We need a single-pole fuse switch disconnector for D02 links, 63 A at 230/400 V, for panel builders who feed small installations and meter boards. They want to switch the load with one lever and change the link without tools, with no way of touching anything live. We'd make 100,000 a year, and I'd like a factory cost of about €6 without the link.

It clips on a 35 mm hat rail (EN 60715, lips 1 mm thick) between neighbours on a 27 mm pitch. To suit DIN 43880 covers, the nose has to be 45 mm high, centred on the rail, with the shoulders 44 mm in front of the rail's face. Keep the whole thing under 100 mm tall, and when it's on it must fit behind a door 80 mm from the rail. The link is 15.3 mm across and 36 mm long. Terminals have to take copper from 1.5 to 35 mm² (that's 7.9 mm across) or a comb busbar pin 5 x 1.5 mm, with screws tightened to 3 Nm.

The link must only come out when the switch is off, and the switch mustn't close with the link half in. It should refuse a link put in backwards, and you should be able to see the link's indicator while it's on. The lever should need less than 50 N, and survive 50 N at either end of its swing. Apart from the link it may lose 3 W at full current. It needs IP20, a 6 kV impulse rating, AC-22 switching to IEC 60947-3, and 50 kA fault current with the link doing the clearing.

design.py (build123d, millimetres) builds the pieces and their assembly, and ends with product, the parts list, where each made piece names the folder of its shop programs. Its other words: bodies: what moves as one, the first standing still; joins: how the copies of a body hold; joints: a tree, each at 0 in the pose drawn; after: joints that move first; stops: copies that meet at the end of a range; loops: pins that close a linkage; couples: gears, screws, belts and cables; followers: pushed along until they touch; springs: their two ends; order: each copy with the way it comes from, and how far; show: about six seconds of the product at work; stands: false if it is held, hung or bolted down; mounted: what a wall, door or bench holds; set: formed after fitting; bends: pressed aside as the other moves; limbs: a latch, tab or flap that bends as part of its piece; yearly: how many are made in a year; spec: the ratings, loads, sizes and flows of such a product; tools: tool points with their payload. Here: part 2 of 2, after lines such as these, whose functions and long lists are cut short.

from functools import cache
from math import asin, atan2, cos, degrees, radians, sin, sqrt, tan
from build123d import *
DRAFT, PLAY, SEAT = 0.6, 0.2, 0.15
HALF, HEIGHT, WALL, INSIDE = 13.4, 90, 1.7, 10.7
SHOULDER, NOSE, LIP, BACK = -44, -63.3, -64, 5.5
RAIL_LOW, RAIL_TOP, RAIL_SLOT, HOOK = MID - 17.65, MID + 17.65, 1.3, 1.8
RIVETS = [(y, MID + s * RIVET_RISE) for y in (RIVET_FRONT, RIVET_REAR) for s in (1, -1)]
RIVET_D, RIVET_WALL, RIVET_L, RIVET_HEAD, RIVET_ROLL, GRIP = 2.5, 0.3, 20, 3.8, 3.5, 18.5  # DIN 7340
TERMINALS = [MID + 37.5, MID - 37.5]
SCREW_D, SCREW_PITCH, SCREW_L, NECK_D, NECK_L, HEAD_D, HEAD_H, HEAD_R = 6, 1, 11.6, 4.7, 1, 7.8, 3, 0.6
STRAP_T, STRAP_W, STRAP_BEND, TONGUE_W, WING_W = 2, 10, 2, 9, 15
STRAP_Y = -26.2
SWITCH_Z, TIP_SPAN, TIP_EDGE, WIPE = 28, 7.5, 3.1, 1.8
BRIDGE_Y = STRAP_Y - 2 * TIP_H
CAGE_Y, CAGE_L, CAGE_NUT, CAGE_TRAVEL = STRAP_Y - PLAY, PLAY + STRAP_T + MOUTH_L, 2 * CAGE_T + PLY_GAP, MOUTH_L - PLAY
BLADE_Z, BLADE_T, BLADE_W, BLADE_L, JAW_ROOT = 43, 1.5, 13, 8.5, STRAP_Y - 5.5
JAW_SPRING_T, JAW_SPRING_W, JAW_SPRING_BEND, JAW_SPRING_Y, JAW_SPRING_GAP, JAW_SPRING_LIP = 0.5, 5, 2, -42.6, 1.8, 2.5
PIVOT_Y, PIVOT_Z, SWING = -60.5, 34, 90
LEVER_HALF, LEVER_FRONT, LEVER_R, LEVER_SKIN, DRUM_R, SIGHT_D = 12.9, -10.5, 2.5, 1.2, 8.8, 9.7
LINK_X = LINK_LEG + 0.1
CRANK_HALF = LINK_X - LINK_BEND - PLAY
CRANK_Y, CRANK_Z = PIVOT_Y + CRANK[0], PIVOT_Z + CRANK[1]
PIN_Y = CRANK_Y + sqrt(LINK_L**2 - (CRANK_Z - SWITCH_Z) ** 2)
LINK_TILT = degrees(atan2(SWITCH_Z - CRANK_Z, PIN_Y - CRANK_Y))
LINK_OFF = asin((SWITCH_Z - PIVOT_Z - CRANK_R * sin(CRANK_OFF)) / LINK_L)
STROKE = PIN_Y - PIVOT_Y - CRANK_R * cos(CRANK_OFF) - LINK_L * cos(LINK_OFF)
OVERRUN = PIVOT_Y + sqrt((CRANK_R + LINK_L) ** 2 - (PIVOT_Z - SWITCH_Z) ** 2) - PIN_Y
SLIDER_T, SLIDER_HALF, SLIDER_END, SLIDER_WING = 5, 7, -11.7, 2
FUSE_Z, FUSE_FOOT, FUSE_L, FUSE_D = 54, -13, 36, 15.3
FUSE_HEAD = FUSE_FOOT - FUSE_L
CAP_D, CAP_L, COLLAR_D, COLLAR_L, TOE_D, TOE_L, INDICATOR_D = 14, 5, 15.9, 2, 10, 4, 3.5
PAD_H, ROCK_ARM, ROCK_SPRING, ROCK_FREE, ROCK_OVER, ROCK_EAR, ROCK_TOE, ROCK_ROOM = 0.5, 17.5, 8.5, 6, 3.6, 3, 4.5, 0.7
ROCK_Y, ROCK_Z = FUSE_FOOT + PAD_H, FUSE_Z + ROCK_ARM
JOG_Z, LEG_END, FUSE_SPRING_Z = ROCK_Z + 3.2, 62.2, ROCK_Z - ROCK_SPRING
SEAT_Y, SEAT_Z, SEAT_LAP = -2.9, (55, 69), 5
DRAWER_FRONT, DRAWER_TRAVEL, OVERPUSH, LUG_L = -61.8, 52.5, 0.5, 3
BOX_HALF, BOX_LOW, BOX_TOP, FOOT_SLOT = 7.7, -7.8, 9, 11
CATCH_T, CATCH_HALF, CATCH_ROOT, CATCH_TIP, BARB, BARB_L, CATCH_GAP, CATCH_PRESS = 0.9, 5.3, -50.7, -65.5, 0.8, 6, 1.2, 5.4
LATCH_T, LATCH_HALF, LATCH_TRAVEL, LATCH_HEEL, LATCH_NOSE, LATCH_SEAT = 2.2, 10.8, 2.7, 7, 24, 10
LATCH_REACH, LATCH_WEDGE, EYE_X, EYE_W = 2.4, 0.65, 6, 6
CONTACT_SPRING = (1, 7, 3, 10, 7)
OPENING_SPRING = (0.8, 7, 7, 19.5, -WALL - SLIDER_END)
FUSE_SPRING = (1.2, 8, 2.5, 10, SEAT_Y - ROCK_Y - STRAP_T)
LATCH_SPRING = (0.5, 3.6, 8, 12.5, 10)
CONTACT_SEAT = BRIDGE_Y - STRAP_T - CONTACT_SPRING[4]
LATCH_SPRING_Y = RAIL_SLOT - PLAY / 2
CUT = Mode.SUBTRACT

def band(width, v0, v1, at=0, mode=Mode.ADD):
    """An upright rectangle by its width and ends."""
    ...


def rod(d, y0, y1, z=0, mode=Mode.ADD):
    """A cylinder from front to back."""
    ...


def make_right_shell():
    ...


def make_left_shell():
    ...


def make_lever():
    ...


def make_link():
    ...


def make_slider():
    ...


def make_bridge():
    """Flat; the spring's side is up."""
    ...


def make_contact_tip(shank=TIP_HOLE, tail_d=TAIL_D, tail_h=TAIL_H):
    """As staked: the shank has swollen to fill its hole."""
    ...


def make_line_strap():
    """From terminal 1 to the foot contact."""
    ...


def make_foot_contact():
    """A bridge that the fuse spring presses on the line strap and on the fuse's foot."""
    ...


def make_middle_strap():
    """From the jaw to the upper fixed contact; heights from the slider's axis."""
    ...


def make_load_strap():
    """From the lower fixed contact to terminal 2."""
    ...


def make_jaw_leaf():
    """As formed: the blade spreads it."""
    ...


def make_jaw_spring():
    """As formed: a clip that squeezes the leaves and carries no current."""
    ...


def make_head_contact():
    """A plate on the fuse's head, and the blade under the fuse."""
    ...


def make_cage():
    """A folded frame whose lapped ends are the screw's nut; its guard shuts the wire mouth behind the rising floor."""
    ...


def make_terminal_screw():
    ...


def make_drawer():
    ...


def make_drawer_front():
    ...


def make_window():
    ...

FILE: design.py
def make_rail_latch():
    """Its sloped holding face wedges the rail's lip against the case."""
    back, top = BACK - RAIL_SLOT - PLAY, RAIL_LOW + LATCH_REACH
    with BuildPart() as latch:
        with BuildSketch(Plane.YZ):
            Polygon((0, 0), (back, 0), (back, LATCH_HEEL), (LATCH_T, LATCH_HEEL), (LATCH_T, LATCH_NOSE), (back, LATCH_NOSE), (back, RAIL_LOW),
                    (0.5, top), (0, top), (-LATCH_WEDGE, RAIL_LOW), (0, LATCH_NOSE), align=None)
        extrude(amount=LATCH_HALF, both=True)
        with BuildSketch(Plane.XZ):  # screwdriver eyes and spring window
            for s in (1, -1):
                band(EYE_W, 2, 5, s * EYE_X)
            band(LATCH_SPRING[1] + PLAY, LATCH_SEAT - 0.5, LATCH_SEAT + LATCH_SPRING[4])
        extrude(amount=-back, mode=CUT)
    return latch.part


def coil(wire, outer, coils, free, fitted):
    with BuildPart() as spring:
        with BuildSketch():
            Circle(outer / 2)
            Circle(outer / 2 - wire, mode=CUT)
        extrude(amount=fitted)
    return spring.part


def make_contact_spring():
    return coil(*CONTACT_SPRING)


def make_opening_spring():
    return coil(*OPENING_SPRING)


def make_fuse_spring():
    return coil(*FUSE_SPRING)


def make_latch_spring():
    return coil(*LATCH_SPRING)


def make_fuse_body():
    with BuildPart() as body:
        rod(FUSE_D, CAP_L, FUSE_L - TOE_L - COLLAR_L)
    return body.part


def make_fuse_head_cap():
    with BuildPart() as cap:
        rod(CAP_D, 0, CAP_L)
        rod(INDICATOR_D, 0, 0.3, mode=CUT)
    return cap.part


def make_fuse_foot_cap():
    with BuildPart() as cap:
        rod(COLLAR_D, -TOE_L - COLLAR_L, -TOE_L)
        rod(TOE_D, -TOE_L, 0)
    return cap.part


def make_rivet():
    """As set: a flange at one end, the other rolled over."""
    with BuildPart() as rivet:
        for d, z, height in ((RIVET_HEAD, 0, RIVET_WALL), (RIVET_D, 0, -GRIP), (RIVET_ROLL, -GRIP, -2 * RIVET_WALL)):
            with BuildSketch(Plane.XY.offset(z)):
                Circle(d / 2)
                Circle(RIVET_D / 2 - RIVET_WALL, mode=CUT)
            extrude(amount=height)
    return rivet.part


if __name__ == "__main__":
    FORWARD, REARWARD = (90, 0, 0), (-90, 0, 0)
    link, tip, leaf, cage, screw, rivet = make_link(), make_contact_tip(), make_jaw_leaf(), make_cage(), make_terminal_screw(), make_rivet()
    assembly = Compound(children=[
        Location() * make_left_shell(),  # Left shell-1
        Location() * make_right_shell(),  # Right shell-1
        *[Location((GRIP / 2, y, z), (0, 90, 0)) * rivet for y, z in RIVETS],  # Rivet
        Location((0, PIVOT_Y, PIVOT_Z)) * make_lever(),  # Lever-1
        *[Location((s * LINK_X, CRANK_Y, CRANK_Z), (LINK_TILT, turn, 0)) * link for s, turn in ((-1, 180), (1, 0))],  # Link
        Location((0, 0, SWITCH_Z)) * make_slider(),  # Slider-1
        Location((0, BRIDGE_Y, SWITCH_Z), FORWARD) * make_bridge(),  # Bridge-1
        Location((0, CONTACT_SEAT, SWITCH_Z), REARWARD) * make_contact_spring(),  # Contact spring-1
        Location((0, SLIDER_END, SWITCH_Z), REARWARD) * make_opening_spring(),  # Opening spring-1
        *[Location((0, STRAP_Y, SWITCH_Z + s * TIP_SPAN), FORWARD) * tip for s in (1, -1)],  # Contact tip
        *[Location((0, BRIDGE_Y, SWITCH_Z + s * TIP_SPAN), REARWARD) * tip for s in (1, -1)],  # Contact tip
        Location((0, STRAP_Y, 0)) * make_line_strap(),  # Line strap-1
        Location((0, STRAP_Y, SWITCH_Z)) * make_middle_strap(),  # Middle strap-1
        Location((0, STRAP_Y, 0)) * make_load_strap(),  # Load strap-1
        *[Location((0, JAW_ROOT, BLADE_Z + s * STRAP_T / 2), (0, turn, 0)) * leaf for s, turn in ((1, 0), (-1, 180))],  # Jaw leaf
        Location((0, JAW_SPRING_Y, BLADE_Z), (0, 0, -90)) * make_jaw_spring(),  # Jaw spring-1
        Location((0, ROCK_Y, ROCK_Z)) * make_foot_contact(),  # Foot contact-1
        Location((0, ROCK_Y + STRAP_T, FUSE_SPRING_Z), REARWARD) * make_fuse_spring(),  # Fuse spring-1
        *[Location((0, CAGE_Y, z), (0, turn, 0)) * cage for z, turn in zip(TERMINALS, (0, 180))],  # Cage
        *[Location((0, STRAP_Y - SCREW_L, z), (90, 0, -20)) * screw for z in TERMINALS],  # Terminal screw
        Location((0, 0, FUSE_Z)) * make_drawer(),  # Drawer-1
        Location((0, DRAWER_FRONT, FUSE_Z)) * make_drawer_front(),  # Drawer front-1
        Location((0, DRAWER_FRONT, FUSE_Z)) * make_window(),  # Window-1
        Location((0, FUSE_HEAD, FUSE_Z)) * make_head_contact(),  # Head contact-1
        Location((0, FUSE_HEAD, FUSE_Z)) * make_fuse_body(),  # Fuse body-1
        Location((0, FUSE_HEAD, FUSE_Z)) * make_fuse_head_cap(),  # Fuse head cap-1
        Location((0, FUSE_FOOT, FUSE_Z)) * make_fuse_foot_cap(),  # Fuse foot cap-1
        Location((0, RAIL_SLOT, 0)) * make_rail_latch(),  # Rail latch-1
        Location((0, LATCH_SPRING_Y, LATCH_SEAT)) * make_latch_spring(),  # Latch spring-1
    ])


def made(names, material, finish, **more):
    return {name: {"folder": name.lower().replace(" ", "_"), "material": material, "finish": finish, **more} for name in names}


def thread(male, start, end):
    return {"male": male, "d": SCREW_D, "pitch": SCREW_PITCH, "from": start, "to": end}


def put(*copies, way=(1, 0, 0), travel=30):
    return {"put": copies, "from": way, "travel": travel}


X, Y, Z, FRONT, DOWN = (1, 0, 0), (0, 1, 0), (0, 0, 1), (0, -1, 0), (0, 0, -1)
FUSE_LINK, FUSE_PARTS = "D02 fuse link gG 63 A 400 V", ["Fuse body-1", "Fuse head cap-1", "Fuse foot cap-1"]
LINK_EYES = [(1, -CRANK_HALF / 2), (2, CRANK_HALF / 2)]
product = {
    "name": "D02 fuse switch disconnector, 1-pole, 63 A",
    "yearly": 100000,
    "pieces": {
        **made(["Left shell", "Right shell", "Lever"], "PA6-GF30 V0", "#d9dadc plastic"),
        **made(["Drawer", "Drawer front"], "PA6-GF30 V0", "#26242a plastic"),
        **made(["Slider"], "PBT-GF30 V0", "#26242a plastic"),
        **made(["Window"], "PC V0", "clear"),
        **made(["Rail latch"], "acetal (POM)", "#d9dadc plastic"),
        **made(["Line strap", "Middle strap", "Load strap", "Bridge", "Head contact", "Foot contact"], "copper ETP", "silver"),
        **made(["Jaw leaf"], "copper ETP", "silver", flexible=True),
        **made(["Jaw spring"], "stainless spring steel 301", "stainless steel", flexible=True),
        **made(["Contact tip"], "silver-nickel AgNi10", "silver", set=True),
        **made(["Cage"], "steel DC01", "zinc steel", threads=[thread(False, (0, -CAGE_NUT, 0), (0, 0, 0))]),
        **made(["Terminal screw"], "bolt steel 23MnB4", "zinc steel", threads=[thread(True, (0, 0, -SCREW_L), (0, 0, -NECK_L))]),
        **made(["Link"], "stainless spring steel 301", "stainless steel"),
        **made(["Fuse spring"], "stainless steel 304", "stainless steel"),
        **made(["Contact spring", "Opening spring", "Latch spring"], "spring steel", "steel"),
        # One bought link, drawn without its strip and sand
        "Fuse body": {"bought": FUSE_LINK, "material": "ceramic steatite", "finish": "white ceramic", "grams": 9},
        **{f"Fuse {end} cap": {"bought": FUSE_LINK, "material": "brass C260", "finish": "silver", "grams": 2} for end in ("head", "foot")},
        "Rivet": {"bought": f"tubular rivet {RIVET_D} x {RIVET_WALL} x {RIVET_L}, DIN 7340, steel, grips {GRIP}", "material": "zinc steel", "finish": "zinc steel",
                  "grams": 0.35, "set": True},
    },
    "bodies": {
        "case": ["Left shell-1", "Right shell-1"],
        "lever": ["Lever-1"], "link 1": ["Link-1"], "link 2": ["Link-2"], "slider": ["Slider-1"],
        "bridge": ["Bridge-1", "Contact tip-3", "Contact tip-4"],
        "drawer": ["Drawer-1", "Drawer front-1", "Window-1", "Head contact-1", *FUSE_PARTS],
        "foot contact": ["Foot contact-1"],
        "rail latch": ["Rail latch-1"],
        **{f"screw {n}": [f"Terminal screw-{n}"] for n in (1, 2)},
        **{f"cage {n}": [f"Cage-{n}"] for n in (1, 2)},
    },
    "joins": [
        *[[f"Contact tip-{n}", carrier, "stake"] for n, carrier in enumerate(("Middle strap-1", "Load strap-1", "Bridge-1", "Bridge-1"), 1)],
        *[[f"Jaw leaf-{n}", "Middle strap-1", "weld"] for n in (1, 2)],  # ultrasonic, on the lap
        ["Drawer-1", "Head contact-1", "overmould"],
        *[[f"Rivet-{n}", "Left shell-1", "stake"] for n in (1, 2, 3, 4)],  # rolled over here, they draw both shells together
        ["Drawer front-1", "Drawer-1", "weld"],  # ultrasonic, drawn without its melt ridge
        ["Fuse body-1", "Drawer-1", "snap"],
    ],
    "joints": [
        {"name": "lever", "type": "hinge", "on": "case", "moves": "lever", "at": (0, PIVOT_Y, PIVOT_Z), "axis": X, "range": (0, SWING)},
        *[{"name": f"link {n}", "type": "hinge", "on": "lever", "moves": f"link {n}", "at": (x, CRANK_Y, CRANK_Z), "axis": X,
           "range": (degrees(LINK_OFF) - LINK_TILT - SWING, 0)} for n, x in LINK_EYES],
        {"name": "slider", "type": "slide", "on": "case", "moves": "slider", "at": (0, PIN_Y, SWITCH_Z), "axis": FRONT, "range": (-OVERRUN, STROKE)},
        {"name": "bridge", "type": "slide", "on": "slider", "moves": "bridge", "at": (0, BRIDGE_Y, SWITCH_Z), "axis": Y, "range": (-OVERRUN, WIPE)},
        # Shut, the drawer hangs on its catch and can be pushed a little further against the fuse spring
        {"name": "drawer", "type": "slide", "on": "case", "moves": "drawer", "at": (0, NOSE, FUSE_Z), "axis": FRONT, "range": (-OVERPUSH, DRAWER_TRAVEL),
         "after": {"lever": SWING, "catch": CATCH_PRESS}},
        {"name": "foot contact", "type": "hinge", "on": "case", "moves": "foot contact", "at": (0, ROCK_Y, ROCK_Z), "axis": X, "range": (-ROCK_FREE, ROCK_OVER)},
        {"name": "rail latch", "type": "slide", "on": "case", "moves": "rail latch", "at": (0, RAIL_SLOT, LATCH_SEAT), "axis": DOWN, "range": (0, LATCH_TRAVEL)},
        *[{"name": f"screw {n}", "type": "hinge", "on": "case", "moves": f"screw {n}", "at": (0, STRAP_Y - SCREW_L, z), "axis": Y,
           "range": (0, 360 * CAGE_TRAVEL / SCREW_PITCH)} for n, z in enumerate(TERMINALS, 1)],
        *[{"name": f"cage {n}", "type": "slide", "on": "case", "moves": f"cage {n}", "at": (0, CAGE_Y, z), "axis": FRONT,
           "range": (0, CAGE_TRAVEL)} for n, z in enumerate(TERMINALS, 1)],
    ],
    "limbs": [{"name": "catch", "of": "Drawer-1", "at": (0, CATCH_ROOT, FUSE_Z + BOX_TOP - CATCH_T / 2), "axis": X, "range": (0, CATCH_PRESS),
               "box": [(-CATCH_HALF - 0.5, CATCH_TIP - 1, BOX_TOP - CATCH_T - 0.5), (CATCH_HALF + 0.5, CATCH_ROOT, BOX_TOP + BARB + 1)]}],
    "loops": [{"between": [f"link {n}", "slider"], "at": (x, PIN_Y, SWITCH_Z), "axis": X} for n, x in LINK_EYES],
    "couples": [{"follows": f"cage {n}", "drive": f"screw {n}", "ratio": SCREW_PITCH / 360, "between": [f"Cage-{n}", f"Terminal screw-{n}"]} for n in (1, 2)],
    "followers": [{"joint": "bridge", "between": ["Contact tip-3", "Contact tip-1"], "toward": 1},
                  {"joint": "foot contact", "between": ["Foot contact-1", "Fuse foot cap-1"], "toward": -1}],
    "stops": [{"joint": joint, "at": at, "between": between} for joint, at, *between in (
        ("lever", 0, "Lever-1", "Right shell-1"), ("lever", SWING, "Lever-1", "Right shell-1"),
        ("bridge", WIPE, "Bridge-1", "Slider-1"), ("foot contact", -ROCK_FREE, "Foot contact-1", "Line strap-1"),
        ("drawer", -OVERPUSH, "Drawer-1", "Right shell-1"), ("drawer", DRAWER_TRAVEL, "Drawer-1", "Right shell-1"),
        ("rail latch", 0, "Rail latch-1", "Right shell-1"), ("rail latch", LATCH_TRAVEL, "Rail latch-1", "Right shell-1"),
        ("cage 1", 0, "Cage-1", "Right shell-1"), ("cage 1", CAGE_TRAVEL, "Cage-1", "Line strap-1"),
        ("cage 2", 0, "Cage-2", "Right shell-1"), ("cage 2", CAGE_TRAVEL, "Cage-2", "Load strap-1"),
    )],
    "bends": [pair for leaf in ("Jaw leaf-1", "Jaw leaf-2") for pair in ([leaf, "Head contact-1"], ["Jaw spring-1", leaf])],
    "springs": [
        {"copy": "Contact spring-1", "from": ["slider", (0, CONTACT_SEAT, SWITCH_Z)], "to": ["bridge", (0, BRIDGE_Y - STRAP_T, SWITCH_Z)]},
        {"copy": "Opening spring-1", "from": ["slider", (0, SLIDER_END, SWITCH_Z)], "to": ["case", (0, -WALL, SWITCH_Z)]},
        {"copy": "Fuse spring-1", "from": ["foot contact", (0, ROCK_Y + STRAP_T, FUSE_SPRING_Z)], "to": ["case", (0, SEAT_Y, FUSE_SPRING_Z)]},
        {"copy": "Latch spring-1", "from": ["case", (0, LATCH_SPRING_Y, LATCH_SEAT)], "to": ["rail latch", (0, LATCH_SPRING_Y, LATCH_SEAT + LATCH_SPRING[4])]},
    ],
    "order": [
        {"group": "line terminal", "steps": [put("Line strap-1"), put("Cage-1", way=Z), put("Terminal screw-1", way=FRONT)]},
        {"group": "load terminal", "steps": [put("Load strap-1"), put("Contact tip-2", way=FRONT), put("Cage-2", way=DOWN), put("Terminal screw-2", way=FRONT)]},
        {"group": "jaw", "steps": [put("Middle strap-1"), put("Jaw leaf-1", way=Z), put("Jaw leaf-2", way=DOWN), put("Contact tip-1", way=FRONT),
                                   put("Jaw spring-1", way=(-1, 0, 0))]},
        {"group": "bridge", "steps": [put("Bridge-1"), put("Contact tip-3", "Contact tip-4", way=Y)]},
        {"group": "slider", "steps": [put("Slider-1"), {"put": ["@bridge"], "path": [(0, -4, 0), (0, 0, 20)]}, put("Contact spring-1", way=Z)]},
        {"group": "drawer", "steps": [put("Head contact-1"), put("Drawer-1", way=Z), put("Window-1", way=FRONT), put("Drawer front-1", way=FRONT), put(*FUSE_PARTS, way=Z)]},
        {"group": "fuse holder", "steps": [put("@drawer"), put("Foot contact-1", way=Z), put("@line terminal", way=Z), put("Fuse spring-1", way=Y), put("Lever-1", way=FRONT)]},
        put("Left shell-1"), put("@load terminal"), put("@jaw"), put("Link-1"), put("@slider"), put("Opening spring-1"),
        put("@fuse holder"), put("Link-2"), put("Rail latch-1"), put("Latch spring-1"), put("Right shell-1"),
        put(*[f"Rivet-{n}" for n in (1, 2, 3, 4)]),
    ],
    "show": [
        {"move": {"lever": SWING}, "seconds": 1}, {"move": {"catch": CATCH_PRESS}, "seconds": 0.4}, {"move": {"drawer": DRAWER_TRAVEL}, "seconds": 1.6},
        {"move": {"drawer": 0}, "seconds": 1.6}, {"move": {"catch": 0}, "seconds": 0.4}, {"move": {"lever": 0}, "seconds": 1},
    ],
    "stands": False,
    "mounted": ["Left shell-1", "Right shell-1"],
    "spec": {
        "size": [2 * HALF, BACK - PIVOT_Y - LEVER_FRONT, HEIGHT], "grams": 158,
        # The fault current is with the fuse in; of the loss, 2.8 W are the pole's and 5.5 W the fuse's
        "volts": 230, "amps": 63, "hz": 50, "ka": 50, "bil_kv": 6, "watts_lost": 8.3, "ip": 20,
        "mates": [["Right shell-1", "DIN foot"], ["Line strap-1", "comb terminal"], ["Load strap-1", "comb terminal"], ["Drawer-1", "D02"]],
        "work": [{"drive": "lever", "by": "finger", "out": "slider", "travel": round(STROKE, 1)}],
        "loads": [{"joint": "lever", "newtons": 50}, *[{"joint": f"screw {n}", "newton_metres": 3} for n in (1, 2)]],
        "swap": {"pull": FRONT, "grip": "Drawer front-1", "release": "catch", "live": False, "tools": False},
    },
}
